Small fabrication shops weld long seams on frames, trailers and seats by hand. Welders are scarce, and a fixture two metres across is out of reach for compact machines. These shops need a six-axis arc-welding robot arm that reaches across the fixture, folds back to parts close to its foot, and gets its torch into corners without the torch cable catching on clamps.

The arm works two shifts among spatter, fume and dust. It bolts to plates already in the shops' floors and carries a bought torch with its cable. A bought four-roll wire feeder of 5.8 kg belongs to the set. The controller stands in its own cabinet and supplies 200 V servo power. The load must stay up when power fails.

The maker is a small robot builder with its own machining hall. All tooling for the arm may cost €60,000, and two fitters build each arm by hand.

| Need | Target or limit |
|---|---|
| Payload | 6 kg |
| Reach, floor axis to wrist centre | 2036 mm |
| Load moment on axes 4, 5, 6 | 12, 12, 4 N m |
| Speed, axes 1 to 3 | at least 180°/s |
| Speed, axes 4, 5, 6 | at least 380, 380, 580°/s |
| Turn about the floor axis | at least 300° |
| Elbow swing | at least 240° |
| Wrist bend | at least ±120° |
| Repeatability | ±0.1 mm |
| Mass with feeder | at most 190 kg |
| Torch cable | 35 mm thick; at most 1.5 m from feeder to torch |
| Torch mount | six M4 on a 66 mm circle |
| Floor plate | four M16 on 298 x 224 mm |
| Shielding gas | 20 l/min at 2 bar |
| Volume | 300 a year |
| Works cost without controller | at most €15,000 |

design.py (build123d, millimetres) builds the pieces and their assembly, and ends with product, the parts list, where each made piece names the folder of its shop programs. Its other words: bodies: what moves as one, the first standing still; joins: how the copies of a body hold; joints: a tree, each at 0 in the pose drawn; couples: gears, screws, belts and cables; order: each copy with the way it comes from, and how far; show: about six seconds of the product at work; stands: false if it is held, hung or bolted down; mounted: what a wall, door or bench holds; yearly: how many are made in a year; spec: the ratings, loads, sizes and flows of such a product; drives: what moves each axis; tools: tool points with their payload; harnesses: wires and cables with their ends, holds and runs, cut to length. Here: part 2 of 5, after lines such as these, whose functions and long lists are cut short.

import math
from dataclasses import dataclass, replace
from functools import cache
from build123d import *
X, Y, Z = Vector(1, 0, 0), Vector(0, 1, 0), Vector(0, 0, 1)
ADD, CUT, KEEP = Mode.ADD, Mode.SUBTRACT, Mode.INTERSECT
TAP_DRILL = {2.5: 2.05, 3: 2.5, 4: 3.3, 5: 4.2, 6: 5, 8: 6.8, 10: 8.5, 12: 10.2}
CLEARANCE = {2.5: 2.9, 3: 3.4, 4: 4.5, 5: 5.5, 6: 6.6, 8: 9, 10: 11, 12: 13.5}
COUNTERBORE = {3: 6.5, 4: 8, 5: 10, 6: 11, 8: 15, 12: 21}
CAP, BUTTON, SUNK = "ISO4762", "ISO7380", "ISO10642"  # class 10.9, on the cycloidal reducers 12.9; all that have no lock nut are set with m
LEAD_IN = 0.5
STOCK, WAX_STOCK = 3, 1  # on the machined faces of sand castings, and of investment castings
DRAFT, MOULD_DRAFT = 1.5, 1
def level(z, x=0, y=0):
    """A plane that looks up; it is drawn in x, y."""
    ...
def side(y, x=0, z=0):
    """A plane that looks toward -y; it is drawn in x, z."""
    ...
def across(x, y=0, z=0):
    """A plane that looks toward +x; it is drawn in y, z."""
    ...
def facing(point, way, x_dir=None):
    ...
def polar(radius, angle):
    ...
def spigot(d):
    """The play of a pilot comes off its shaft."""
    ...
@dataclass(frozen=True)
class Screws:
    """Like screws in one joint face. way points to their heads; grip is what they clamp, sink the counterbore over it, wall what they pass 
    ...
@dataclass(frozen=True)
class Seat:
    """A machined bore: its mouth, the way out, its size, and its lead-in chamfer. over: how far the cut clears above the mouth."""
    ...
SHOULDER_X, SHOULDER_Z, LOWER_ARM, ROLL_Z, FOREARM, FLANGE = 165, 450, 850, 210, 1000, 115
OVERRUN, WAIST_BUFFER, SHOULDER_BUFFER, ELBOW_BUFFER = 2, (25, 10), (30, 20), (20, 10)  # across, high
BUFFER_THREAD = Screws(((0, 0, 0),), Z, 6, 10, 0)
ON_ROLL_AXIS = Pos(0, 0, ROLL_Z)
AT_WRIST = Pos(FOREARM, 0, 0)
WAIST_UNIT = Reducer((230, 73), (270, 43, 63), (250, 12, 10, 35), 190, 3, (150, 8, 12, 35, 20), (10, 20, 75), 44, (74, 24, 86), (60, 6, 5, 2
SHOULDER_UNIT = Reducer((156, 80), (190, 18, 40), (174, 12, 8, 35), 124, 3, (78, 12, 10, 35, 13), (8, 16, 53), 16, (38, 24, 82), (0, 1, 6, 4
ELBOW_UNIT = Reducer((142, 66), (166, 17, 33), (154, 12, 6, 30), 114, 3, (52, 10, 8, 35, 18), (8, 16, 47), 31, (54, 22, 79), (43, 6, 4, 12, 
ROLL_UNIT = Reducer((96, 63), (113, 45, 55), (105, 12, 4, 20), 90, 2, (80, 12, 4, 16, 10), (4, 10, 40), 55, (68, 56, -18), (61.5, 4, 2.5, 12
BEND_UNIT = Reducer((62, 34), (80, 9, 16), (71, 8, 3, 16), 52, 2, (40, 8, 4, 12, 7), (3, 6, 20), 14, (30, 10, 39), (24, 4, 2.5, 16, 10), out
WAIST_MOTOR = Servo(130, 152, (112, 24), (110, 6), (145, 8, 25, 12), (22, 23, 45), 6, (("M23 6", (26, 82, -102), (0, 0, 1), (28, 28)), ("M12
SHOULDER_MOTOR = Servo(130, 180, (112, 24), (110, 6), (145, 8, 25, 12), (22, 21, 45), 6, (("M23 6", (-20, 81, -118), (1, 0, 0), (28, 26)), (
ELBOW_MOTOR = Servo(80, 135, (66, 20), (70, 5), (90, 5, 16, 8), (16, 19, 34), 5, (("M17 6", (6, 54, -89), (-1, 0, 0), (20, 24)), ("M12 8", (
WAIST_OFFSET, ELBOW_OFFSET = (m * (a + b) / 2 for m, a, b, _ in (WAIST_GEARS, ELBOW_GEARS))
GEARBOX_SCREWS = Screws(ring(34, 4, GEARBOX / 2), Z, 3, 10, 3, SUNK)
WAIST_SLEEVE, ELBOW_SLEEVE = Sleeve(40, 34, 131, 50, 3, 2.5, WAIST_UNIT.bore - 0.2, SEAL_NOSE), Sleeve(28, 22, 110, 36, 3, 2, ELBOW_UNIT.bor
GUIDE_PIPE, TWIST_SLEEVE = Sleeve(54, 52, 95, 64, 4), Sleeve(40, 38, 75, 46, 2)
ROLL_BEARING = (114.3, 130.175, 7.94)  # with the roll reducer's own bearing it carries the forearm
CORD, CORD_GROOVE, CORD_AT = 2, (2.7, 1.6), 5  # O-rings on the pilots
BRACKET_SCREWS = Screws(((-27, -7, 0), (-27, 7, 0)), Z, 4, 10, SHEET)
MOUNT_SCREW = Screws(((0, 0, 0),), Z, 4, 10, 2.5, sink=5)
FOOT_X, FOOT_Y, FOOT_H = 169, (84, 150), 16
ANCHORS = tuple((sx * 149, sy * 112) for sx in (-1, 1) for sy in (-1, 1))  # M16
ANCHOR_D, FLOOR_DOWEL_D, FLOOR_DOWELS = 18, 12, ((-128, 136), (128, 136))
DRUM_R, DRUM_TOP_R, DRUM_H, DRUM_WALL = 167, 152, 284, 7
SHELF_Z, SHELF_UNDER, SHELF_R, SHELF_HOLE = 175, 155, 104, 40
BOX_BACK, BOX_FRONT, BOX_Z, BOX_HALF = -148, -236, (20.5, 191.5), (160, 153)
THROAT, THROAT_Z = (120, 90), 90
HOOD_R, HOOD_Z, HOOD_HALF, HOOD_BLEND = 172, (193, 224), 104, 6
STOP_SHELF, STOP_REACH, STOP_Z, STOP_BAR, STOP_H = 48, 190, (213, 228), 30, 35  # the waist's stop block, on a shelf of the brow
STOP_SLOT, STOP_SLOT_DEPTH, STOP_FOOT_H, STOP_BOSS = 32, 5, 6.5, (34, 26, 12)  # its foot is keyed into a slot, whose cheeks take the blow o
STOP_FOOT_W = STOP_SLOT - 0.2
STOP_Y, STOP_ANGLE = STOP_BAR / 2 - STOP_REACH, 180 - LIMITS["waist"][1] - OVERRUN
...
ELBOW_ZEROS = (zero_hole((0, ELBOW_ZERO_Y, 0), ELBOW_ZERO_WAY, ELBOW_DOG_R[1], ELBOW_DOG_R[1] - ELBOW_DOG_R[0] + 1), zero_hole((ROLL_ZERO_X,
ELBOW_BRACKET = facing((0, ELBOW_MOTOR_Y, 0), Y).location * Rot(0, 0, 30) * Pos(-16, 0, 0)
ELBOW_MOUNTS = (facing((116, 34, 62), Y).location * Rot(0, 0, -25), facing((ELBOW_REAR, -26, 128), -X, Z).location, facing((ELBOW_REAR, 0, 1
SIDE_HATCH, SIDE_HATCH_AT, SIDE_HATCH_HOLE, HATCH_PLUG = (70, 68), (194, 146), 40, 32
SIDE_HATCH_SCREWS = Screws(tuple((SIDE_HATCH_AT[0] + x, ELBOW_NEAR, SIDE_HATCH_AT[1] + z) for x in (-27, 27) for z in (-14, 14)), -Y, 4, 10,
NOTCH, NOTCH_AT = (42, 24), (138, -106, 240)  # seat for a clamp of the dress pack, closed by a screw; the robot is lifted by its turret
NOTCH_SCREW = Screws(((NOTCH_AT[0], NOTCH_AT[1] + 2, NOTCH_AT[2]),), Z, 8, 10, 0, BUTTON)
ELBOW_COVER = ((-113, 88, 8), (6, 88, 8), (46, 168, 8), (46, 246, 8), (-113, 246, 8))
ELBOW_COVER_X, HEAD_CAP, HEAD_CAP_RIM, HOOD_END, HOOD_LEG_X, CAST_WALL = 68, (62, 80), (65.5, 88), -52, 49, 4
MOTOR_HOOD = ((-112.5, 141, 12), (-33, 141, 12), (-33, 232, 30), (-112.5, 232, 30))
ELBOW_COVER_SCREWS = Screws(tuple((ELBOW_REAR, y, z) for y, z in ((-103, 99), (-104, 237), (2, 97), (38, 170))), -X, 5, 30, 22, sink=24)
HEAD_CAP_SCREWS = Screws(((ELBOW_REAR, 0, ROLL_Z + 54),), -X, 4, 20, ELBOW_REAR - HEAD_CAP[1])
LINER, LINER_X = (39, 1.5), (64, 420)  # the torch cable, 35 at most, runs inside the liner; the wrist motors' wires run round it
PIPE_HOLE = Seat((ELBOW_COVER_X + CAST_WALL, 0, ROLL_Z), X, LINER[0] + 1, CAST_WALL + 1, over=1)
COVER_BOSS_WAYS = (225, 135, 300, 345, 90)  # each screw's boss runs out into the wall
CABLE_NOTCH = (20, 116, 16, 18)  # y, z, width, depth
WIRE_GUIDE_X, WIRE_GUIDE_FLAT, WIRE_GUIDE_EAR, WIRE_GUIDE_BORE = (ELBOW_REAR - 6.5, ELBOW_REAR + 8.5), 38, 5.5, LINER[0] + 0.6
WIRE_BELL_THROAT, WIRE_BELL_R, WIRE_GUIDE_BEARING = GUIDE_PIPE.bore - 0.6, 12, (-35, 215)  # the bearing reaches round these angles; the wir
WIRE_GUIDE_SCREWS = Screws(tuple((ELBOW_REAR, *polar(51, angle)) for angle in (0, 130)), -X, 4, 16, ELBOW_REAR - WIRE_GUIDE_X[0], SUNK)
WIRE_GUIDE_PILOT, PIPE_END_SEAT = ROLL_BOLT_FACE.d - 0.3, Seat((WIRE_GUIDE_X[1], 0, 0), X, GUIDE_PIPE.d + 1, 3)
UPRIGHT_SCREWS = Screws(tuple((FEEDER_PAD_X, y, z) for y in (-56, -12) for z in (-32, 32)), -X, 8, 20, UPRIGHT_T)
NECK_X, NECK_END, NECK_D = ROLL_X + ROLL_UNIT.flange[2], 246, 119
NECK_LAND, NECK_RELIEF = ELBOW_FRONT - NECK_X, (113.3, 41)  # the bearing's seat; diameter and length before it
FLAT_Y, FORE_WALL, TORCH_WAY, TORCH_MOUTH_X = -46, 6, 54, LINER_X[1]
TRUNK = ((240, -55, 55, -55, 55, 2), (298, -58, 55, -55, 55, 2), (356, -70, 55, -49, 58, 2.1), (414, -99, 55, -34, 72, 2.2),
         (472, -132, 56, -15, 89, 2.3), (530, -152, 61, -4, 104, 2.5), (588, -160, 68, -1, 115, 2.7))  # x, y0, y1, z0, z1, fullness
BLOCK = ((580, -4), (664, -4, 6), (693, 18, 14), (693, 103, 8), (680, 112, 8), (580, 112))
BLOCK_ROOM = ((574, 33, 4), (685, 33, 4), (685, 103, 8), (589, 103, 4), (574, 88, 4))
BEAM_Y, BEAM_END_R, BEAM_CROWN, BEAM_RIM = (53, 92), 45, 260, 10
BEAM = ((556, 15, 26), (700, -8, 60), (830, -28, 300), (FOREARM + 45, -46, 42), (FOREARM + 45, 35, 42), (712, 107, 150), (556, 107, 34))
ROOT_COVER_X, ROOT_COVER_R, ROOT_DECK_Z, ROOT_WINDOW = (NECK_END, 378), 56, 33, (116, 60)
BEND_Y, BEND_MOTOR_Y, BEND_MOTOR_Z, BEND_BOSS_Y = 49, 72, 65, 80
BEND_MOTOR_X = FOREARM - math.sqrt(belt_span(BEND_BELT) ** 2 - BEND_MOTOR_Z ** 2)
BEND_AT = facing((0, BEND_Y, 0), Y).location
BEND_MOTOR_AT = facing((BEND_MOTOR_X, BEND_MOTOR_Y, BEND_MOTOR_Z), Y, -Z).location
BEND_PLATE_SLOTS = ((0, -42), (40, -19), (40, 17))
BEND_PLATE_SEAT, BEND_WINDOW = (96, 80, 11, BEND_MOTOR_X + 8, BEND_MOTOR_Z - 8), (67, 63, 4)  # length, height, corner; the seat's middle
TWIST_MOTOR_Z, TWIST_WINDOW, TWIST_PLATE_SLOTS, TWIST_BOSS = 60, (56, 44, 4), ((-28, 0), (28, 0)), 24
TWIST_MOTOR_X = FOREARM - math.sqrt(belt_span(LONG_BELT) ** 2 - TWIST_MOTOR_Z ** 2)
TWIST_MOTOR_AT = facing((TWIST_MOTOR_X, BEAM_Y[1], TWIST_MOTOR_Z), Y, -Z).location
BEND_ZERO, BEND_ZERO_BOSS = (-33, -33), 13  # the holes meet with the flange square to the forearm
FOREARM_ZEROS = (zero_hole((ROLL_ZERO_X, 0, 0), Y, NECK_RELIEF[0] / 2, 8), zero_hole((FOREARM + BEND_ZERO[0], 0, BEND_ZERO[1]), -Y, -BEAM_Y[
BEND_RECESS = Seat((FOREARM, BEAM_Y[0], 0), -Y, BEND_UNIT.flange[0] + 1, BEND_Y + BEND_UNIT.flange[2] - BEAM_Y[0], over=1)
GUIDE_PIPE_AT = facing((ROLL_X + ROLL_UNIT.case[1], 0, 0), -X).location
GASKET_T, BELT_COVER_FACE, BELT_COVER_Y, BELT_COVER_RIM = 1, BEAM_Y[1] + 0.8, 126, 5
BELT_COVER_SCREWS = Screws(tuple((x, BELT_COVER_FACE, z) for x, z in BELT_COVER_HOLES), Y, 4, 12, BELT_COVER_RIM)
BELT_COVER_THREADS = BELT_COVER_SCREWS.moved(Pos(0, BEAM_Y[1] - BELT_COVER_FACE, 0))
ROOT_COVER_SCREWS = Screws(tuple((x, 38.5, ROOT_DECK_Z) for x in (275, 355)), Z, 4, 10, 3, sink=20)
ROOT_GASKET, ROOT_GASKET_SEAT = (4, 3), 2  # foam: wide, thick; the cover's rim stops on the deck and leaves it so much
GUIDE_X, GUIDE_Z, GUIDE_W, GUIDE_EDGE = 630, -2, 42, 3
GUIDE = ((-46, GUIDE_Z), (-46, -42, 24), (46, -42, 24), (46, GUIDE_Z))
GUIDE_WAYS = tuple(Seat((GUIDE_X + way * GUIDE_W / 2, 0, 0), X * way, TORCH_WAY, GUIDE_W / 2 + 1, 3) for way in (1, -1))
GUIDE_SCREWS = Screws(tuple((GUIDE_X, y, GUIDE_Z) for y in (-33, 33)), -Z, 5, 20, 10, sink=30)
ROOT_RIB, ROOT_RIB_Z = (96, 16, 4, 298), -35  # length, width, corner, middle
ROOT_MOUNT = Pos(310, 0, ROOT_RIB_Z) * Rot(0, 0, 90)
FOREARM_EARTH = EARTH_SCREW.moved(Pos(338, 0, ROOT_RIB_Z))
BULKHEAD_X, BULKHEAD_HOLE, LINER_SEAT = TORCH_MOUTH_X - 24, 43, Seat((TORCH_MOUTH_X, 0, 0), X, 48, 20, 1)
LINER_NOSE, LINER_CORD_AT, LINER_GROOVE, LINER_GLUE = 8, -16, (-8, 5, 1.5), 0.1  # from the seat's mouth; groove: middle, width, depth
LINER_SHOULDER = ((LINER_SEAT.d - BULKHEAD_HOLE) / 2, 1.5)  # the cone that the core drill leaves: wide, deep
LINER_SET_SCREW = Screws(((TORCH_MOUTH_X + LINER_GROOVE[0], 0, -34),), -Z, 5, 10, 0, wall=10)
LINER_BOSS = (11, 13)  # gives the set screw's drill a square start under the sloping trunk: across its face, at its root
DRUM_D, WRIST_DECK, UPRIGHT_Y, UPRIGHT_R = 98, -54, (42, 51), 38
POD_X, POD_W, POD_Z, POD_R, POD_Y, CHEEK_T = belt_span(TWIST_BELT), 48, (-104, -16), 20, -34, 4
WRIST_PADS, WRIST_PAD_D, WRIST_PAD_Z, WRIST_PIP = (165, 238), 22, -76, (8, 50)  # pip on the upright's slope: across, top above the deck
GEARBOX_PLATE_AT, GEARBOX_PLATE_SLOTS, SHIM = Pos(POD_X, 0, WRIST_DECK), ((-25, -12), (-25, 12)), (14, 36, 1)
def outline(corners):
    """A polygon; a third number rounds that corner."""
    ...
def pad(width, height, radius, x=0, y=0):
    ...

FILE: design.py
def hull(a, ra, b, rb):
    """Two circles and the tangents between them."""
    a, b = Vector(a), Vector(b)
    along = math.degrees(math.atan2((b - a).Y, (b - a).X))
    spread = math.degrees(math.acos((ra - rb) / (b - a).length))
    with BuildSketch() as sketch:
        with BuildLine():
            back = ThreePointArc(*[a + polar(ra, along + t) for t in (spread, 180, -spread)])
            nose = ThreePointArc(*[b + polar(rb, along + t) for t in (-spread, 0, spread)])
            Line(back @ 1, nose @ 0)
            Line(nose @ 1, back @ 0)
        make_face()
    return sketch.sketch


def sector(radii, angles):
    """A piece of a ring."""
    turns = (angles[0], sum(angles) / 2, angles[1])
    with BuildSketch() as sketch:
        with BuildLine():
            inner = ThreePointArc(*[polar(radii[0], a) for a in turns])
            outer = ThreePointArc(*[polar(radii[1], a) for a in turns])
            Line(inner @ 0, outer @ 0)
            Line(inner @ 1, outer @ 1)
        make_face()
    return sketch.sketch


def inset(shape, amount):
    with BuildSketch() as sketch:
        add(shape)
        offset(amount=-amount)
    return sketch.sketch


def prism(plane, sketch, amount, mode=ADD, taper=0):
    """The sketch, laid on the plane and extruded along its normal."""
    extrude(plane * sketch, abs(amount), dir=plane.z_dir * math.copysign(1, amount), taper=taper, mode=mode)


def turned(plane, profile, mode=ADD):
    """A profile of (radius, height), revolved about the plane's normal."""
    revolve(plane.location * (Plane.XZ * outline(profile)), Axis(plane.origin, plane.z_dir), mode=mode)


def rod(plane, d, start, end, mode=ADD, end_d=None):
    turned(plane, ((0, start), (d / 2, start), ((end_d or d) / 2, end), (0, end)), mode)


def block(x, y, z, mode=ADD):
    with Locations((sum(x) / 2, sum(y) / 2, sum(z) / 2)):
        Box(abs(x[1] - x[0]), abs(y[1] - y[0]), abs(z[1] - z[0]), mode=mode)


def drill(points, way, profile):
    """One stepped hole at each point."""
    tool = Solid.revolve((Plane.XZ * outline(profile)).face(), 360, Axis.Z)
    add([facing(p, way).location * tool for p in points], mode=CUT)


def clear(*groups):
    """Clearance holes, with their counterbores or countersinks."""
    for s in groups:
        r = CLEARANCE[s.d] / 2
        top = [(r, s.grip + 0.01), (0, s.grip + 0.01)]
        if s.sink:
            top = [(r, s.grip), (COUNTERBORE[s.d] / 2, s.grip), (COUNTERBORE[s.d] / 2, s.grip + s.sink), (0, s.grip + s.sink)]
        if s.kind == SUNK:
            top = [(r, s.grip - 1.12 * s.d + r), (1.12 * s.d, s.grip), (0, s.grip)]
        drill(s.points, s.way, [(0, 0), (r, 0), *top])


def tap(*groups):
    for s in groups:
        core = TAP_DRILL[s.d] / 2
        under = [] if s.wall else [(core, -s.thread_depth), (core, -s.drill_depth)]
        drill(s.points, s.way, [(0, 0.01), (s.d / 2, 0.01), (s.d / 2, -s.thread_depth), *under, (0, -s.drill_depth)])


def bore(*seats):
    for s in seats:
        r = s.d / 2
        mouth = [(r, -s.lead), (r + s.lead, 0), (0, 0)] if s.lead else [(r, s.over), (0, s.over)]
        drill([s.mouth], s.way, [(0, -s.depth), (r, -s.depth), *mouth])


def grease_ways(*groups):
    tap(*groups)
    bore(*[Seat(p, s.way, *GREASE_WAY) for s in groups for p in s.points])


def slot_screws(slots, thickness):
    """The screws that clamp a motor plate, in the motor's coordinates."""
    return Screws(tuple((*p, 0) for p in slots), Z, 4, 12, thickness)


ROLL_PLATE_SCREWS = replace(slot_screws(ROLL_PLATE_SLOTS, PLATE_T), way=-Z).moved(ROLL_MOTOR_AT * Pos(0, 0, PLATE_T))
BEND_PLATE_SCREWS = slot_screws(BEND_PLATE_SLOTS, PLATE_T).moved(BEND_MOTOR_AT)
TWIST_PLATE_SCREWS = slot_screws(TWIST_PLATE_SLOTS, PLATE_T).moved(TWIST_MOTOR_AT)
GEARBOX_PLATE_SCREWS = slot_screws(GEARBOX_PLATE_SLOTS, GEARBOX_SCREWS.grip + SHIM[2]).moved(GEARBOX_PLATE_AT * Pos(0, 0, -SHIM[2]))


# ---------------------------------------------------------------- base

def drum_radius(z):
    return DRUM_R + (DRUM_TOP_R - DRUM_R) * z / DRUM_H


@cache
def base_skin():
    top = DRUM_H + STOCK
    with BuildPart() as hood:  # the brow over the cable throat
        turned(Plane.XY, ((0, HOOD_Z[0]), (HOOD_R, HOOD_Z[0]), (HOOD_R - 1, HOOD_Z[1] - 3, 8), (157, HOOD_Z[1], 6), (150, HOOD_Z[1] + 20), (0, HOOD_Z[1] + 20)))
        prism(level(HOOD_Z[0]), pad(2 * HOOD_HALF, 120, 0, y=-140), 60, KEEP)
        fillet([e for f in hood.faces().filter_by(Axis.X) for e in f.edges() if e.center().Y < -125 and e.center().Z > HOOD_Z[0] + 1], HOOD_BLEND)
    with BuildPart() as skin:
        rod(Plane.XY, 2 * drum_radius(-STOCK), -STOCK, top, end_d=2 * drum_radius(top))
        for way in (-1, 1):
            prism(level(-STOCK), pad(2 * FOOT_X, FOOT_Y[1] - FOOT_Y[0], 10, y=way * sum(FOOT_Y) / 2), FOOT_H + STOCK, taper=2)
        block((-92, 92), (BOX_BACK - STOCK, -100), (FOOT_H, HOOD_Z[0]))
        block((-100, 100), (-200, BOX_BACK - STOCK), (FOOT_H, HOOD_Z[0]), CUT)
        add(hood.part)
        prism(level(STOP_Z[0]), pad(STOP_SHELF, 50, 4, y=25 - STOP_REACH), STOP_Z[1] + STOP_SLOT_DEPTH - STOP_Z[0])
        prism(level(STOP_Z[0], 0, STOP_Y), pad(*STOP_BOSS), -12)
        prism(Plane(Rot(0, 0, MARK_ANGLE) * Pos(DRUM_TOP_R - 2, 0, DRUM_H - 14)), pad(12, 36, 2), 14 + STOCK)
    return skin.part


@cache
def base_room():
    inner = lambda z: drum_radius(z) - DRUM_WALL
    web, hole = (SHELF_UNDER + 5, SHELF_UNDER + 15), SHELF_HOLE / 2
    with BuildPart() as room:
        turned(Plane.XY, ((0, -STOCK), (inner(0) - 10, -STOCK), (inner(0) - 10, 10), (inner(18), 18), (inner(web[0]), web[0], 6), (SHELF_R, web[0]), (SHELF_R - 8, SHELF_UNDER - STOCK), (hole, SHELF_UNDER - STOCK),
                          (hole, SHELF_Z + STOCK), (SHELF_R - 14, SHELF_Z + STOCK), (SHELF_R - 12, SHELF_Z + 2 * STOCK), (SHELF_R, SHELF_Z + 2 * STOCK), (SHELF_R + 6, web[1]), (inner(web[1]), web[1], 6), (inner(DRUM_H + STOCK), DRUM_H + STOCK), (0, DRUM_H + STOCK)))
        block((-100, 100), (-200, BOX_BACK + 18), (-STOCK, web[0] + 1), CUT)
        block((-100, 100), (-200, BOX_BACK + 7), (web[0], HOOD_Z[0] + 8), CUT)
        for angle in (30, 90, 150, 210, 330):  # ribs under the shelf
            prism(Plane(Rot(0, 0, angle) * side(4).location), outline(((SHELF_R + 2, web[0] + 2), (inner(60) + 1, 60), (inner(60) + 1, web[0] + 2))), 8, CUT)
        prism(side(-110, 0, THROAT_Z), pad(*THROAT, 15), -110 - BOX_BACK + STOCK)
    return room.part


def stop_seat():
    """The slot for the stop block's foot, open to the front."""
    return pad(STOP_SLOT, STOP_BAR + 16, 6.5, y=STOP_Y - 5)


def make_base():
    with BuildPart() as base:
        add(base_skin())
        add(base_room(), mode=CUT)
        block((-200, 200), (-200, 200), (0, DRUM_H), KEEP)
        block((-110, 110), (BOX_BACK - 10, BOX_BACK), (FOOT_H + 1, HOOD_Z[0] - 1), CUT)
        rod(Plane.XY, 2 * SHELF_R + 12, SHELF_Z + WAIST_UNIT.pilot, SHELF_Z + 10, CUT)
        rod(Plane.XY, 2 * SHELF_R, SHELF_UNDER - 5, SHELF_UNDER, CUT)
        bore(*[s.moved(WAIST_AT) for s in (WAIST_UNIT.output_seat, WAIST_SLEEVE.seat, WAIST_UNIT.dowel_seat)])
        bore(*[Seat((*p, 0), -Z, ANCHOR_D, FOOT_H) for p in ANCHORS], *[Seat((*p, 0), -Z, FLOOR_DOWEL_D, FOOT_H) for p in FLOOR_DOWELS])
        prism(level(STOP_Z[1]), stop_seat(), STOP_SLOT_DEPTH, CUT)
        bore(Seat(BREATHER.points[0], -X, 16, 0, over=3), BASE_ZERO, WAIST_UNIT.port_seat.moved(WAIST_AT), *WAIST_DRAIN_WAYS)
        clear(WAIST_UNIT.output_screws.moved(WAIST_AT))
        tap(BOX_SCREWS, BREATHER, BASE_EARTH, BOND_EARTH, STOP_SCREWS, WAIST_DRAIN, BRACKET_SCREWS.moved(BASE_BRACKET))
    return base.part


def stop_half_width(y):
    """The block's ends lie square to the buffers that meet them."""
    return (-y * math.sin(math.radians(STOP_ANGLE)) - LUG_HALF - WAIST_BUFFER[1]) / math.cos(math.radians(STOP_ANGLE))


def make_stop_block():
    front, back = -STOP_REACH, STOP_BAR - STOP_REACH
    with BuildPart() as stop:
        prism(level(STOP_Z[1]), outline([(way * stop_half_width(y), y) for way, y in ((-1, front), (1, front), (1, back), (-1, back))]), STOP_H)
        for way in (-1, 1):
            block((way * STOP_FOOT_W / 2, way * STOP_SHELF), (front, back), (STOP_Z[1], STOP_Z[1] + STOP_FOOT_H), CUT)
        clear(STOP_SCREWS)
    return stop.part


# ---------------------------------------------------------------- turret

@cache
def turret_skin():
    near, far = CUP_FACE_Y - STOCK, CUP_Y + STOCK
    with BuildPart() as collar:  # a curved rib that rises to the shoulder
        turned(level(0, 0, COLLAR_Y), ((COLLAR_R - COLLAR_WALL - 3, DECK_Z - 2), (COLLAR_R + 6, DECK_Z - 2), (COLLAR_R + 1, DECK_Z + 6), (COLLAR_R - 2, 420), (COLLAR_R - COLLAR_WALL, 420)))
        prism(side(-10), outline(((COLLAR_RISE[0][0] - 4, DECK_Z - 2), (130, DECK_Z - 2), (130, COLLAR_RISE[1][1]), COLLAR_RISE[1])), 120, KEEP)
    with BuildPart() as skin:
        turned(Plane.XY, ((0, SKIRT_Z - STOCK), (SKIRT_R, SKIRT_Z - STOCK), (SKIRT_R + 2, DISC_Z), (DISC_R, DISC_Z), (DISC_R - 0.2, DISC_Z + 3), (DISC_R - 10, DECK_Z, 4), (0, DECK_Z)))
        prism(level(DISC_Z, 0, WAIST_OFFSET), pad(WAIST_MOTOR.square + 2, WAIST_MOTOR.square + 2, 16), MOTOR_PAD_Z + STOCK - DISC_Z, taper=DRAFT)
        rod(Plane.XY, 68, DECK_Z - 1, MOTOR_PAD_Z + STOCK, end_d=66)
        prism(level(WAIST_PAD_Z + STOCK), pad(*WAIST_PAD), DECK_Z - 1 - WAIST_PAD_Z - STOCK, taper=-DRAFT)
        prism(Plane(Rot(0, 0, MARK_ANGLE) * Pos(DISC_R - 6, 0, DISC_Z)), pad(20, 36, 2), 8, taper=2)
        loft([level(DISC_Z + rise) * sector((SKIRT_R, RIM_PAD[2] - lean), RIM_PAD[:2]) for rise, lean in ((0, 0), (RIM_PAD[3], 0.4))])
        rod(side(0, SHOULDER_X, SHOULDER_Z), 2 * CUP_R, -far, -near)
        prism(side(CUP_Y - 4), outline(NECK), CUP_Y - 6 - CUP_FACE_Y)
        prism(side(LUG_HALF), outline(LUG), 2 * LUG_HALF)
        prism(level(CUP_TOP_Z - 10, SHOULDER_X, CUP_Y / 2), pad(36, CUP_Y - 4, 5), 10 + STOCK, taper=3)
        for (x, y, z), in (eye.points for eye in EYE_THREADS[1:]):
            rod(level(0, x, y), EYE_SEAT_D + 2, DISC_Z, z + STOCK, end_d=EYE_SEAT_D)
        ear = Vector(EYE_THREADS[2].points[0][:2])
        prism(level(DISC_Z), hull(ear * 0.75, EYE_SEAT_D - 4, ear, EYE_SEAT_D / 2 + 3), DECK_Z - 2 - DISC_Z, taper=DRAFT)
        prism(side(CUP_FACE_Y + 6, SHOULDER_X, SHOULDER_Z), sector(SHOULDER_DOG_R, SHOULDER_DOG), CUP_FACE_Y + 6 - SHOULDER_DOG_Y)
        prism(level(CUP_ZERO.mouth.Z - 28, CUP_ZERO.mouth.X, sum(ZERO_EAR_Y) / 2), pad(18, CUP_ZERO.depth, 3), 35, taper=DRAFT)
        add(collar.part)
    return skin.part


@cache
def turret_rooms():
    axis, case_end = side(0, SHOULDER_X, SHOULDER_Z), SHOULDER_Y + SHOULDER_UNIT.case[1]
    with BuildPart() as room:
        turned(Plane.XY, ((0, SKIRT_Z - STOCK), (GEAR_ROOM_R - 1, SKIRT_Z - STOCK), (GEAR_ROOM_R, GEAR_ROOM_TOP - 20), (GEAR_ROOM_R, GEAR_ROOM_TOP, 2), (0, GEAR_ROOM_TOP)))
        for hole in (WAIST_SLEEVE_HOLE, WAIST_PINION_HOLE):
            rod(facing(hole.mouth, Z), hole.d - 2 * STOCK, -hole.depth, STOCK)
        rod(axis, SHOULDER_UNIT.case[0] - 2 * STOCK, 2 - case_end, STOCK - CUP_FACE_Y)
        rod(axis, SHOULDER_SHAFT_HOLE.d - 2 * STOCK, -CUP_Y, 0)
        rod(axis, 2 * (CUP_ROOM_R - STOCK), -CUP_Y - STOCK, -SHOULDER_MOTOR_Y - STOCK)
        prism(side(CUP_Y - 4), outline(NECK_POCKET), CUP_Y - 18 - CUP_FACE_Y)
    return room.part


def make_turret():
    axis = side(0, SHOULDER_X, SHOULDER_Z)
    with BuildPart() as turret:
        add(turret_skin())
        add(turret_rooms(), mode=CUT)
        split(bisect_by=level(SKIRT_Z))
        block((SHOULDER_X - 25, SHOULDER_X + 25), (-5, CUP_Y + 5), (CUP_TOP_Z, CUP_TOP_Z + 5), CUT)
        bore(*[Seat(eye.points[0], Z, EYE_SEAT_D + 2, 0, over=STOCK + 1) for eye in EYE_THREADS[1:]], TURRET_ZERO, CUP_ZERO)
        prism(level(MOTOR_PAD_Z), outline(((-36, -36), (67, -36), (67, 160), (-70, 160), (-70, 18), (-36, 18))), 5, CUT)
        prism(level(WAIST_PAD_Z), inset(pad(*WAIST_PAD), -1), STOCK, CUT)
        rod(axis, 2 * CUP_R + 4, -CUP_FACE_Y, 110, CUT)
        rod(axis, 2 * CUP_R + 4, -CUP_Y - 5, -CUP_Y, CUT)
        bore(WAIST_UNIT.case_seat.moved(WAIST_AT), WAIST_MOTOR.seat.moved(WAIST_MOTOR_AT), WAIST_SEAL_SEAT, WAIST_SLEEVE_HOLE, WAIST_PINION_HOLE)
        bore(SHOULDER_UNIT.case_seat.moved(SHOULDER_AT), SHOULDER_MOTOR_FACE, SHOULDER_MOTOR.seat.moved(SHOULDER_MOTOR_AT), SHOULDER_SHAFT_HOLE)
        tap(WAIST_UNIT.case_screws.moved(WAIST_AT), WAIST_MOTOR.screws.moved(WAIST_MOTOR_AT), SHOULDER_UNIT.case_screws.moved(SHOULDER_AT), SHOULDER_MOTOR.screws.moved(SHOULDER_MOTOR_AT))
        tap(OUTLET_SCREWS, SADDLE_SCREWS.moved(CONDUIT_AT), BRACKET_SCREWS.moved(LOOP_BRACKET), BRACKET_SCREWS.moved(WAIST_BRACKET), BUFFER_HOLE, *EYE_THREADS, *[MOUNT_SCREW.moved(m) for m in TURRET_MOUNTS])
        grease_ways(WAIST_GREASE, SHOULDER_GREASE)
    return turret.part


# ---------------------------------------------------------------- lower arm

def arm_outline(y, wall=0):
    """The arm's flanks and round ends at depth y."""
    less = wall + (SHOULDER_Y - y) * ARM_TAPER
    low, high = ARM_R - less, ARM_TOP_R - less
    with BuildSketch() as sketch:
        with BuildLine():
            ThreePointArc((-low, 0), (0, -low), (low, 0))
            Spline((low, 0), *[(x - less, z) for x, z in ARM_FRONT], (high, LOWER_ARM), tangents=((0, 1), (0, 1)))
            ThreePointArc((high, LOWER_ARM), (0, LOWER_ARM + high), (-high, LOWER_ARM))
            Spline((-high, LOWER_ARM), *[(x + less, z) for x, z in ARM_BACK[::-1]], (-low, 0), tangents=((0, -1), (0, -1)))
        make_face()
    return side(y) * sketch.sketch


def arm_bow(wall=0):
    """The arm seen from the front: it bows outward so that the forearm folds past it."""
    with BuildSketch() as sketch:
        with BuildLine():
            outer = Spline(*[(y + wall, z) for y, z in ARM_OUTER])
            inner = Spline(*[(y - wall, z) for y, z in ARM_INNER], tangents=((0, 1), (0, 1)))
            Line(outer @ 0, inner @ 0)
            Line(outer @ 1, inner @ 1)
        make_face()
    return sketch.sketch


def arm_pocket(grow=0):
    (left, top), (right, _) = POCKET_TOP
    r = POCKET_R + grow
    with BuildSketch() as sketch:
        with BuildLine():
            end = ThreePointArc(polar(r, 171), (0, -r), polar(r, 3))
            Polyline(end @ 1, (right + grow, top), (left - grow, top), end @ 0)
        make_face()
        fillet(sketch.vertices().group_by(Axis.Y)[-1], 5)
    return sketch.sketch


def shoulder_rib():
    """It joins the seats of the shoulder's two buffers, so that each backs the other."""
    half = (SHOULDER_DOG_R[1] - SHOULDER_DOG_R[0]) / 2
    with BuildSketch() as rib:
        add(sector(SHOULDER_DOG_R, SHOULDER_LUGS))
        for angle in SHOULDER_LUGS:
            with PolarLocations(SHOULDER_DOG_R[0] + half, 1, angle):
                Rectangle(4 * half, 2 * SHOULDER_BUFFER[1], mode=CUT)
    return rib.sketch


@cache
def arm_skin():
    with BuildPart() as skin:
        loft([arm_outline(-60), arm_outline(-230)], ruled=True)
        prism(across(-120), arm_bow(), 240, KEEP)
        fillet(skin.faces().sort_by(Axis.Y)[0].edges(), 5)
        rod(side(0), 2 * ARM_R - 8, -SHOULDER_Y - SHOULDER_UNIT.pilot - STOCK, 80, end_d=2 * ARM_R - 10)
        turned(side(0, 0, LOWER_ARM), ((0, -ELBOW_Y - ELBOW_UNIT.pilot - STOCK), (ARM_HUB_R, -ELBOW_Y - ELBOW_UNIT.pilot - STOCK), (ARM_HUB_R - 1, -ARM_HUB_Y, 4), (0, -ARM_HUB_Y)))
        for x, z, face, height in CLAMP_PADS:
            prism(side(face + 16, x, z), pad(CLAMP_PAD_W, height, 5), 16, taper=3)
        prism(side(ENTRY_Y + STOCK, 12, ENTRY_Z), pad(*ENTRY_PAD, 10), 24)
        prism(side(SHOULDER_LUG_Y), shoulder_rib(), SHOULDER_LUG_Y - SHOULDER_RIB_FOOT)
        for place in ARM_BUFFERS[2:]:
            prism(Plane(place), pad(*ELBOW_LUG[:2], 3, x=(ELBOW_LUG[1] - ELBOW_LUG[0]) / 2), -ELBOW_LUG[2])
    return skin.part


@cache
def arm_room():
    top = side(0, 0, LOWER_ARM)
    with BuildPart() as pocket:  # its floor falls away from the bolt circle in a cone
        prism(side(POCKET_RAMP[1]), arm_pocket(), 110)
        turned(side(0), ((0, 60), (POCKET_RAMP[0], 60), (POCKET_RAMP[0], -POCKET_RAMP[1] - 1), (POCKET_R - 3, STOCK - POCKET_Y), (0, STOCK - POCKET_Y)), CUT)
        prism(across(-60), outline(((-70, 60), (-70, 160), (-92, 160))), 120, CUT)
    with BuildPart() as scoop:  # runs out under the upper cover
        turned(side(0, 0, LOWER_ARM - HATCH_DROP), ((0, -HATCH_Y + STOCK), (HATCH_R, -HATCH_Y + STOCK), (HATCH_RAMP[0], -HATCH_RAMP[1]), (HATCH_RAMP[0], 230), (0, 230)))
        prism(side(HATCH_Y, 0, LOWER_ARM), hull((0, -20), HATCH_R - 0.5, (0, -90), HATCH_R - 2), 30, KEEP)
    with BuildPart() as room:
        loft([arm_outline(-60, ARM_WALL), arm_outline(-230, ARM_WALL)], ruled=True)
        prism(across(-120), arm_bow(ARM_WALL), 240, KEEP)
        block((-100, 100), (-240, -50), (POCKET_TOP[0][1] - 8, LOWER_ARM - 20), KEEP)
        for x, z, face, _ in CLAMP_PADS:
            prism(side(face + 16, x, z), pad(CLAMP_PAD_W - 4, 16, 5), 16, CUT)
        prism(side(ENTRY_Y, 12, ENTRY_Z), pad(ENTRY_PAD[0] - 10, ENTRY_PAD[1] - 10, 10), 22, CUT)
        prism(side(HATCH_Y + 13, 0, LOWER_ARM - 60), pad(120, 130, 5), 40, CUT)
        prism(side(-156, 0, LOWER_ARM), hull((0, 0), HATCH_R - HATCH_LEDGE - STOCK, (0, -40), 22), 60)
        prism(Plane(ARM_MOUNT), pad(16, 26, 4), -24, CUT)
        add(pocket.part)
        add(scoop.part)
        rod(facing(ENTRY_HOLE.mouth, Y), ENTRY_HOLE.d - 2 * STOCK, -30, STOCK)
        rod(top, ARM_CABLE_HOLE.d - 2 * STOCK, -ELBOW_Y - ELBOW_UNIT.pilot - STOCK, 160)
    return room.part


def hatch_outline(less=0):
    return hull((0, 0), HATCH_R - less, (0, -HATCH_DROP), HATCH_R - less)

def make_lower_arm():
    with BuildPart() as arm:
        add(arm_skin())
        add(arm_room(), mode=CUT)
        rod(Plane(ARM_ON_SHOULDER), 2 * ARM_R + 10, SHOULDER_UNIT.pilot, 12, CUT)
        rod(Plane(ARM_ON_ELBOW), 2 * ARM_HUB_R + 10, ELBOW_UNIT.pilot, 12, CUT)
        prism(side(ENTRY_Y, 12, ENTRY_Z), pad(200, ENTRY_PAD[1] + 2, 0), -10, CUT)
        prism(side(HATCH_Y, 0, LOWER_ARM), hatch_outline(), 30, CUT)
        bore(*[s.moved(ARM_ON_SHOULDER) for s in (SHOULDER_UNIT.output_seat, SHOULDER_UNIT.dowel_seat)], POCKET_FACE, ENTRY_HOLE)
        bore(*[s.moved(ARM_ON_ELBOW) for s in (ELBOW_UNIT.output_seat, ELBOW_UNIT.dowel_seat, ELBOW_SLEEVE.seat)], HATCH_FLOOR, ARM_CABLE_HOLE)
        turned(facing(RING_RECESS.mouth, Y), ((POCKET_BOSS / 2 - LEAD_IN, 0), (RING_RECESS.d / 2, 0), (RING_RECESS.d / 2, RING_RECESS.depth), (POCKET_BOSS / 2, RING_RECESS.depth), (POCKET_BOSS / 2, LEAD_IN)), CUT)
        bore(BORE_CORD_SEAT, ELBOW_UNIT.port_seat.moved(ARM_ON_ELBOW), *ARM_DRAIN_WAYS, *ARM_ZEROS)
        clear(ARM_FOOT_SCREWS, ELBOW_UNIT.output_screws.moved(ARM_ON_ELBOW))
        tap(SHOULDER_DRAIN, ELBOW_DRAIN, *[BUFFER_THREAD.moved(place) for place in ARM_BUFFERS])
        tap(POCKET_SCREWS, HATCH_SCREWS, LOOP_SCREWS, ARM_EARTH, *CLAMP_HOLES, BRACKET_SCREWS.moved(ENTRY_BRACKET), MOUNT_SCREW.moved(ARM_MOUNT))
    return arm.part


def clamp_ring(unit):
    """It spreads the preload of the output screws over the cast aluminium."""
    d, hole, thick = unit.clamp
    with BuildPart() as plate:
        with BuildSketch():
            Circle(d / 2)
            Circle(hole / 2, mode=CUT)
            with Locations(*unit.output_screws.points):
                Circle(CLEARANCE[unit.output_screws.d] / 2, mode=CUT)
        extrude(amount=thick)
    return plate.part


def make_shoulder_clamp_ring():
    return clamp_ring(SHOULDER_UNIT)


def make_elbow_clamp_ring():
    return clamp_ring(ELBOW_UNIT)


# ---------------------------------------------------------------- elbow housing and its cover

def elbow_end_view():
    """Drawn in y, z: a flat near wall, a shoulder over the belt, and the round head."""
    crown, flank = (Vector(0, ROLL_Z) + polar(HEAD_R, a) for a in (87, -27))
    with BuildSketch() as sketch:
        with BuildLine():
            Polyline(flank, (ELBOW_FAR, 80), (ELBOW_FAR, -130), (ELBOW_NEAR, -130), *ELBOW_ROOF[:4])
            ThreePointArc(*ELBOW_ROOF[3:])
            Line(ELBOW_ROOF[-1], crown)
            ThreePointArc(crown, (HEAD_R, ROLL_Z), flank)
        make_face()
    return sketch.sketch


@cache
def elbow_skin():
    parting, near, far = side(ELBOW_MOTOR_Y), ELBOW_MOTOR_Y - ELBOW_NEAR, ELBOW_MOTOR_Y - ELBOW_FAR
    with BuildPart() as skin:
        prism(parting, outline(ELBOW_SIDE), near + 2, taper=DRAFT)
        prism(parting, outline(ELBOW_SIDE), ELBOW_MOTOR_Y - HEAD_R - 2, taper=DRAFT)
        prism(across(-10), elbow_end_view(), 260, KEEP)
        prism(across(ROOF_SEAM_END), outline((ELBOW_ROOF[1], ELBOW_ROOF[3], (ELBOW_ROOF[3][0], ELBOW_ROOF[1][1] - 1))), ELBOW_FRONT + 2 - ROOF_SEAM_END)
        hub = near - FLANGE_RECESS.depth + STOCK
        turned(parting, ((0, far), (HUB_R - 1, far, 4), (HUB_R + 1, 0), (HUB_R - 0.5, hub), (0, hub)))
        loft([side(y) * sector((ELBOW_DOG_R[0] + lean, ELBOW_DOG_R[1] - lean), (ELBOW_DOG[0] + lean / 2, ELBOW_DOG[1] - lean / 2)) for y, lean in ((ELBOW_NEAR + 1, 0), (ELBOW_DOG_Y, 0.6))])
        turned(side(ELBOW_MOTOR_Y, *ELBOW_MOTOR_XZ), ((0, -STOCK), (LOBE_R - 0.2, -STOCK), (LOBE_R, 0), (LOBE_R - 1, 18, 4), (28, 30, 4), (26, 52, 6), (0, 52)))
        for amount in (far + 2, 44):
            prism(parting, pad(40, 92, 6, x=FEEDER_PAD_X + 16), amount, taper=DRAFT)
        rod(Plane(ELBOW_MOUNTS[0]), 34, -30, 0, end_d=28)
    return skin.part


@cache
def elbow_rooms():
    axis, roll = side(0), across(0, 0, ROLL_Z)
    with BuildPart() as room:
        prism(side(80), outline(ELBOW_ROOM), 220)
        prism(across(0), inset(elbow_end_view(), ELBOW_WALL), 260, KEEP)
        rod(axis, 2 * HUB_R + 2, -80, 140, CUT)
        rod(side(0, *ELBOW_MOTOR_XZ), 2 * LOBE_R + 20, -80, 140, CUT)
        rod(roll, 2 * HEAD_R - 4, ROLL_X - 13, 260, CUT)
        rod(roll, HEAD_FACE.d + 12, ELBOW_FRONT - HEAD_FACE.depth - 5, 260, CUT)
        prism(side(ELBOW_NEAR, *SIDE_HATCH_AT), pad(SIDE_HATCH[0] + 10, SIDE_HATCH_HOLE + 12, 6), -14, CUT)
        prism(level(NOTCH_AT[2] - 20, *NOTCH_AT[:2]), pad(NOTCH[0] + 12, NOTCH[1] + 14, 6), 60, CUT)
        rod(side(ELBOW_NEAR, *SIDE_HATCH_AT), SIDE_HATCH_HOLE, -20, 0)
        prism(across(ELBOW_REAR - 6), hull((0, ROLL_Z), ROLL_BOLT_FACE.d / 2 - STOCK, (ROLL_MOTOR_Y, ROLL_MOTOR_Z), 27), ROLL_X - 13 - ELBOW_REAR + 6)
        rod(roll, ROLL_SHAFT_HOLE.d - 2 * STOCK, ELBOW_REAR, ROLL_X + 10)
        rod(roll, HEAD_BORE.d - 2 * STOCK, ROLL_X + ROLL_UNIT.pilot + STOCK, ELBOW_FRONT + 6)
        for seat in (FLANGE_RECESS, ELBOW_UNIT.case_seat.moved(ELBOW_AT), ELBOW_GEAR_ROOM, *ELBOW_CUP):
            rod(facing(seat.mouth, seat.way), seat.d - 2 * STOCK - 2, STOCK - seat.depth, STOCK + 1, end_d=seat.d - 2 * STOCK + 1)
    return room.part


def make_elbow_housing():
    on_roll = ON_ROLL_AXIS * ROLL_AT
    with BuildPart() as housing:
        add(elbow_skin())
        add(elbow_rooms(), mode=CUT)
        block((ELBOW_REAR - 10, ELBOW_REAR), (-140, 90), (86, 300), CUT)
        block((FEEDER_PAD_X, ELBOW_FRONT), (-150, 90), (-140, 300), KEEP)
        prism(level(NOTCH_AT[2], NOTCH_AT[0], NOTCH_AT[1] - 10), pad(NOTCH[0], NOTCH[1] + 20, 6), 40, CUT)
        bore(FLANGE_RECESS, ELBOW_UNIT.case_seat.moved(ELBOW_AT), ELBOW_GEAR_ROOM, *ELBOW_ZEROS)
        bore(*ELBOW_CUP, ELBOW_SEAL_SEAT, ELBOW_SLEEVE_HOLE, ELBOW_MOTOR.seat.moved(ELBOW_MOTOR_AT), ELBOW_PINION_HOLE)
        bore(HEAD_FACE, HEAD_BORE, ROLL_UNIT.output_seat.moved(on_roll), ROLL_DOWEL_HOLE, ROLL_BOLT_FACE, ROLL_SHAFT_HOLE)
        clear(ROLL_UNIT.output_screws.moved(on_roll))
        tap(ELBOW_UNIT.case_screws.moved(ELBOW_AT), ELBOW_MOTOR.screws.moved(ELBOW_MOTOR_AT), ROLL_PLATE_SCREWS, ELBOW_COVER_SCREWS, HEAD_CAP_SCREWS, SIDE_HATCH_SCREWS, NOTCH_SCREW, UPRIGHT_SCREWS)
        tap(BRACKET_SCREWS.moved(ELBOW_BRACKET), WIRE_GUIDE_SCREWS.moved(ON_ROLL_AXIS), *[MOUNT_SCREW.moved(m) for m in ELBOW_MOUNTS])
        grease_ways(ELBOW_GREASE)
    return housing.part


@cache
def elbow_cover_body(wall=0):
    """The cover's outside, or with a wall the room in it."""
    rim = ELBOW_REAR + STOCK
    (near, low, _), (far, *_) = MOTOR_HOOD[:2]
    less = lambda sketch: inset(sketch, wall) if wall else sketch
    with BuildPart() as hood:
        prism(across(rim), less(outline(MOTOR_HOOD)), HOOD_END + wall - rim, taper=1)
        fillet(hood.faces().sort_by(Axis.X)[0].edges(), 7 - wall)
    with BuildPart() as leg:  # the way of the motor's cable
        prism(across(rim), less(outline(((near + 0.4, ELBOW_COVER[0][1] + 3, 8), (far - 1, ELBOW_COVER[0][1] + 3, 8), (far - 1, low + 30, 8), (near + 0.4, low + 30, 8)))), -80, taper=1)
        prism(side(0), outline(((rim, 80), (rim, low + 40), (18 + wall, low + 40), (18 + wall, low + 2 + wall), (HOOD_LEG_X + wall, low - 4 + wall, 20), (HOOD_LEG_X + wall, 80))), 130, KEEP)
    with BuildPart() as body:
        prism(across(rim), less(outline(ELBOW_COVER)), ELBOW_COVER_X + wall - rim, taper=1)
        rod(across(0, 0, ROLL_Z), 2 * (HEAD_CAP[0] - wall) - 1, HEAD_CAP[1] + wall, rim, end_d=2 * (HEAD_CAP[0] - wall))
        add([hood.part, leg.part])
        if not wall:
            rod(across(0, 0, ROLL_Z), 2 * HEAD_CAP_RIM[0] - 0.4, HEAD_CAP_RIM[1], rim, end_d=2 * HEAD_CAP_RIM[0])
        else:
            for (_, y, z), angle in zip(ELBOW_COVER_SCREWS.points + HEAD_CAP_SCREWS.points, COVER_BOSS_WAYS):
                prism(across(rim, y, z), hull((0, 0), 7, polar(12, angle), 14), -48, CUT, taper=-1)
    return body.part


def make_elbow_cover():
    y, z, width, depth = CABLE_NOTCH
    with BuildPart() as cover:
        add(elbow_cover_body())
        add(elbow_cover_body(CAST_WALL), mode=CUT)
        split(bisect_by=across(ELBOW_REAR), keep=Keep.BOTTOM)
        block((ELBOW_REAR - depth, ELBOW_REAR), (y - 14, y + 14), (z - width / 2, z + width / 2), CUT)
        bore(PIPE_HOLE)
        clear(ELBOW_COVER_SCREWS, HEAD_CAP_SCREWS)
    return cover.part


def wire_guide_outline():
    """Drawn in y, z: a disc with two ears, and a flat beside the roll motor's plate."""
    with BuildSketch() as sketch:
        Circle(ROLL_BOLT_FACE.d / 2 + 1)
        for _, y, z in WIRE_GUIDE_SCREWS.points:
            add(hull((y / 2, z / 2), 3 * WIRE_GUIDE_EAR, (y, z), WIRE_GUIDE_EAR))
        add(pad(40, 80, 0, -WIRE_GUIDE_FLAT - 20, -6), mode=CUT)
        add(pad(22, 22, 8, y=HEAD_CAP_SCREWS.points[0][2] - ROLL_Z), mode=CUT)
    return sketch.sketch


def make_wire_guide():
    (back, front), pilot = WIRE_GUIDE_X, WIRE_GUIDE_PILOT / 2
    with BuildPart() as bearing:
        prism(across(back), sector((WIRE_GUIDE_BORE / 2, WIRE_BELL_THROAT / 2 + WIRE_BELL_R), WIRE_GUIDE_BEARING), front - PIPE_END_SEAT.depth - back)
        fillet(bearing.edges().filter_by(GeomType.LINE).filter_by(Axis.X, reverse=True), 5)
    with BuildPart() as guide:
        prism(across(back), wire_guide_outline(), front - back)
        turned(across(0), ((pilot, ELBOW_REAR), (2 * pilot, ELBOW_REAR), (2 * pilot, front), (pilot - LEAD_IN, front), (pilot, front - LEAD_IN)), CUT)
        rod(across(0), WIRE_BELL_THROAT, back, front, CUT)
        fillet(guide.faces().sort_by(Axis.X)[0].inner_wires()[0].edges(), WIRE_BELL_R)
        add(bearing.part)
        rod(across(front - PIPE_END_SEAT.depth), WIRE_GUIDE_BORE - 1, -4, 0, CUT, end_d=WIRE_GUIDE_BORE + 3)
        bore(PIPE_END_SEAT)
        clear(WIRE_GUIDE_SCREWS)
    return guide.part


# ---------------------------------------------------------------- forearm and its covers

def trunk_section(x, y0, y1, z0, z1, fullness, wall):
    swell = lambda v: math.copysign(abs(v) ** (2 / fullness), v) if abs(v) > 1e-9 else 0
    turns = [polar(1, 180 + 15 * k) for k in range(24)]
    points = [Vector(x, (y0 + y1) / 2 + ((y1 - y0) / 2 - wall) * swell(c), (z0 + z1) / 2 + ((z1 - z0) / 2 - wall) * swell(s)) for c, s in turns]
    return Face(Wire([Edge.make_spline(points, periodic=True, parameters=list(range(25)))]))


def trunk(wall=0):
    """Round at the root, it rises over the torch cable into a D with a flat near side."""
    with BuildPart() as body:
        loft([trunk_section(*row, wall) for row in TRUNK])
        split(bisect_by=side(FLAT_Y + wall), keep=Keep.BOTTOM)
    return body.part


def beam_crown(wall=0):
    """The beam's inner face is a shallow barrel along its upper edge."""
    along = (Vector(BEAM[4][0], 0, BEAM[4][1]) - Vector(BEAM[5][0], 0, BEAM[5][1])).normalized()
    rod(Plane((BEAM[5][0], BEAM_Y[0] + 1 + BEAM_CROWN, BEAM[5][1] - 14), Y, along), 2 * (BEAM_CROWN - wall), -250, 420, KEEP)


def torch_groove(wall=0):
    """Drawn in y, z; it is open downward."""
    return hull((0, 0), TORCH_WAY / 2 + wall, (0, -50), TORCH_WAY / 2 + wall)


@cache
def forearm_skin():
    with BuildPart() as beam:
        prism(side(BEAM_Y[1] + STOCK), outline(BEAM), 50)
        beam_crown()
    with BuildPart() as skin:
        add(trunk())
        rod(across(0), NECK_D, NECK_X - STOCK, NECK_END)
        prism(side(FLAT_Y), outline(BLOCK), FLAT_Y - BEND_BOSS_Y, taper=DRAFT)
        add(beam.part)
        turned(side(0, FOREARM), ((0, -BEAM_Y[1] - STOCK), (BEAM_END_R + 1, -BEAM_Y[1] - STOCK), (BEAM_END_R + 1, -BEAM_Y[0], 2), (0, -BEAM_Y[0])))
        rod(facing(FOREARM_ZEROS[1].mouth, Y), BEND_ZERO_BOSS, 0, 16)
        rod(facing(LINER_SET_SCREW.points[0], Z), LINER_BOSS[0], 0, LINER_SET_SCREW.wall, end_d=LINER_BOSS[1])
    return skin.part


@cache
def forearm_rooms():
    axis = across(0)
    with BuildPart() as channel:  # the belt's room
        prism(side(BEAM_Y[1] + STOCK), inset(outline(BEAM), BEAM_RIM), 50)
        beam_crown(FORE_WALL)
        rod(side(0, FOREARM), 2 * BEAM_END_R, -BEND_BOSS_Y, 0, CUT)
        block((540, BLOCK[2][0] + 10), (0, BEND_MOTOR_Y + STOCK), (-30, 120), CUT)
        prism(side(BEAM_Y[1] + STOCK, TWIST_MOTOR_X, TWIST_MOTOR_Z), pad(TWIST_BOSS, 120, 0), 30, CUT)
    with BuildPart() as room:
        add(trunk(FORE_WALL))
        split(bisect_by=across(TRUNK[-1][0] - FORE_WALL), keep=Keep.BOTTOM)
        block((TRUNK[0][0] - 1, NECK_END + 6), (-70, 70), (-70, 70), CUT)
        block((NECK_END, ROOT_COVER_X[1] + FORE_WALL), (-70, 70), (ROOT_DECK_Z - 14, 100), CUT)
        prism(level(0), root_window(), ROOT_DECK_Z + STOCK)
        block((NECK_END + STOCK, ROOT_COVER_X[1] - STOCK), (-70, 70), (ROOT_DECK_Z + STOCK, 100))
        prism(side(FLAT_Y + FORE_WALL), outline(BLOCK_ROOM), FLAT_Y + FORE_WALL - 44)
        prism(side(0, BEND_MOTOR_X, BEND_MOTOR_Z), pad(*BEND_WINDOW), -BEND_BOSS_Y)
        prism(side(0, TWIST_MOTOR_X, TWIST_MOTOR_Z), pad(*TWIST_WINDOW, x=4), -BEAM_Y[1] - STOCK)
        prism(level(ROOT_RIB_Z), pad(*ROOT_RIB), -20, CUT)
        rod(axis, TORCH_WAY, NECK_X - STOCK, BULKHEAD_X)
        prism(across(BULKHEAD_X), torch_groove(FORE_WALL - 0.5), 700 - BULKHEAD_X, CUT)
        rod(axis, BULKHEAD_HOLE, BULKHEAD_X, TORCH_MOUTH_X)
        prism(across(TORCH_MOUTH_X), torch_groove(), 700 - TORCH_MOUTH_X)
        add(channel.part)
        rod(side(0, FOREARM), BEND_UNIT.case[0] - 2 * STOCK, -BEAM_Y[1], -BEAM_Y[0])
    return room.part


def make_forearm():
    on_bend, seat, relief, step = AT_WRIST * BEND_AT, spigot(ROLL_BEARING[0]) / 2, NECK_RELIEF[0] / 2, NECK_RELIEF[1]
    with BuildPart() as forearm:
        add(forearm_skin())
        add(forearm_rooms(), mode=CUT)
        block((NECK_X, 1100), (-100, BEAM_Y[1]), (-100, 150), KEEP)
        turned(across(NECK_X), ((relief - LEAD_IN, 0), (70, 0), (70, NECK_LAND), (seat, NECK_LAND), (seat, step), (relief, step), (relief, LEAD_IN)), CUT)
        block(ROOT_COVER_X, (-80, 80), (ROOT_DECK_Z, 100), CUT)
        block((GUIDE_X - 25, GUIDE_X + 25), (-60, 52), (-20, GUIDE_Z), CUT)
        prism(side(BEND_MOTOR_Y), pad(*BEND_PLATE_SEAT), -25, CUT)
        bore(ROLL_UNIT.case_seat.moved(ROLL_AT), GUIDE_PIPE.seat.moved(GUIDE_PIPE_AT), LINER_SEAT, BEND_RECESS, BEND_UNIT.case_seat.moved(on_bend), *FOREARM_ZEROS)
        rod(across(TORCH_MOUTH_X - LINER_SEAT.depth), BULKHEAD_HOLE, -LINER_SHOULDER[1], 0, CUT, end_d=LINER_SEAT.d)
        tap(ROLL_UNIT.case_screws.moved(ROLL_AT), BEND_UNIT.case_screws.moved(on_bend), BEND_PLATE_SCREWS, TWIST_PLATE_SCREWS, BELT_COVER_THREADS, ROOT_COVER_SCREWS, GUIDE_SCREWS)
        tap(MOUNT_SCREW.moved(ROOT_MOUNT), FOREARM_EARTH, LINER_SET_SCREW)
    return forearm.part


@cache
def belt_cover_skin():
    height = BELT_COVER_Y - BELT_COVER_FACE - BELT_COVER_RIM
    with BuildPart() as skin:
        prism(side(BELT_COVER_Y - height), inset(outline(BEAM), BEAM_RIM), -height, taper=6)
        fillet(skin.faces().sort_by(Axis.Y)[-1].edges(), 9)
        prism(side(BELT_COVER_FACE - STOCK), outline(BEAM), -BELT_COVER_RIM - STOCK, taper=2)
    return skin.part


@cache
def belt_cover_room():
    rim = BELT_COVER_FACE - STOCK
    with BuildPart() as room:
        prism(side(rim), inset(outline(BEAM), BEAM_RIM + CAST_WALL - 1), rim + CAST_WALL - BELT_COVER_Y, taper=6)
        fillet(room.faces().sort_by(Axis.Y)[-1].edges(), 5)
    return room.part


def make_belt_cover():
    with BuildPart() as cover:
        add(belt_cover_skin())
        add(belt_cover_room(), mode=CUT)
        split(bisect_by=side(BELT_COVER_FACE), keep=Keep.BOTTOM)
        clear(BELT_COVER_SCREWS)
    return cover.part


def make_belt_cover_gasket():
    with BuildPart() as gasket:
        prism(side(BEAM_Y[1]), outline(BEAM), -GASKET_T)
        prism(side(BEAM_Y[1]), inset(outline(BEAM), BEAM_RIM), -GASKET_T, CUT)
        clear(BELT_COVER_THREADS)
    return gasket.part


def make_torch_liner():
    return tube(*LINER, LINER_X[1] - LINER_X[0])


def liner_collar_profile():
    """Outside and inside, each from the rear end; the seat's mouth lies on z = 0. The nose is flared for the torch cable."""
    r, rear, socket, hole = spigot(LINER_SEAT.d) / 2, -LINER_SEAT.depth - LINER_SHOULDER[1], LINER[0] / 2 + LINER_GLUE, LINER[0] / 2 - LINER[1]
    return (((r - LINER_SHOULDER[0], rear), (r, -LINER_SEAT.depth), (r, LINER_NOSE - LEAD_IN), (r - LEAD_IN, LINER_NOSE)),
            ((socket + LEAD_IN, rear), (socket, rear + LEAD_IN), (socket, 0), (hole, 0), (hole, 1), (hole + 1, 5), (hole + 3.5, LINER_NOSE)))


LINER_GROOVES = ((LINER_CORD_AT, *CORD_GROOVE), LINER_GROOVE)


def make_liner_collar():
    outside, inside = liner_collar_profile()
    with BuildPart() as collar:
        turned(Plane.XY, outside + inside[::-1])
        for middle, width, depth in LINER_GROOVES:
            revolve(Plane.XZ * pad(2 * depth, width, 0, LINER_SEAT.d / 2, middle), Axis.Z, mode=CUT)
    return collar.part


def root_window(more=0):
    return pad(ROOT_WINDOW[0] + 2 * more, ROOT_WINDOW[1] + 2 * more, 10 + more, sum(ROOT_COVER_X) / 2)


def make_root_cover():
    start, end = ROOT_COVER_X[0] + 0.5, ROOT_COVER_X[1] - 0.5
    with BuildPart() as room:
        rod(across(0), 2 * ROOT_COVER_R - 6, start, end)
        prism(level(ROOT_DECK_Z), root_window(), ROOT_COVER_R, KEEP)
    with BuildPart() as cover:
        rod(across(0), 2 * ROOT_COVER_R, start, end)
        split(bisect_by=level(ROOT_DECK_Z))
        add(room.part, mode=CUT)
        prism(level(ROOT_DECK_Z), root_window(ROOT_GASKET[0] + 1), ROOT_GASKET_SEAT, CUT)
        clear(ROOT_COVER_SCREWS)
    return cover.part


def make_root_cover_gasket():
    with BuildPart() as gasket:
        prism(level(ROOT_DECK_Z), root_window(ROOT_GASKET[0] + 0.5), ROOT_GASKET[1])
        prism(level(ROOT_DECK_Z), root_window(0.5), ROOT_GASKET[1], CUT)
    return gasket.part


def make_torch_guide():
    """A half hoop that keeps the torch cable in the forearm's groove."""
    with BuildPart() as guide:
        prism(across(GUIDE_X - GUIDE_W / 2), outline(GUIDE), GUIDE_W)
        fillet([e for f in guide.faces().filter_by(Axis.X) for e in f.edges() if e.center().Z < GUIDE_Z - 1], GUIDE_EDGE)
        bore(*GUIDE_WAYS)
        clear(GUIDE_SCREWS)
    return guide.part


# ---------------------------------------------------------------- wrist

def pod_outline():
    return pad(POD_W, POD_Z[1] - POD_Z[0], POD_R, POD_X, sum(POD_Z) / 2)


def wrist_side_view():
    """From the round bend hub down to the pod's top."""
    nose = (POD_X + POD_W / 2 - POD_R, POD_Z[1] - POD_R)
    with BuildSketch() as sketch:
        add(hull((0, 0), UPRIGHT_R, nose, POD_R))
        add(outline(((-UPRIGHT_R, 0), (-UPRIGHT_R, WRIST_PAD_Z), (nose[0] + POD_R, WRIST_PAD_Z), (nose[0] + POD_R, nose[1]))))
    return sketch.sketch
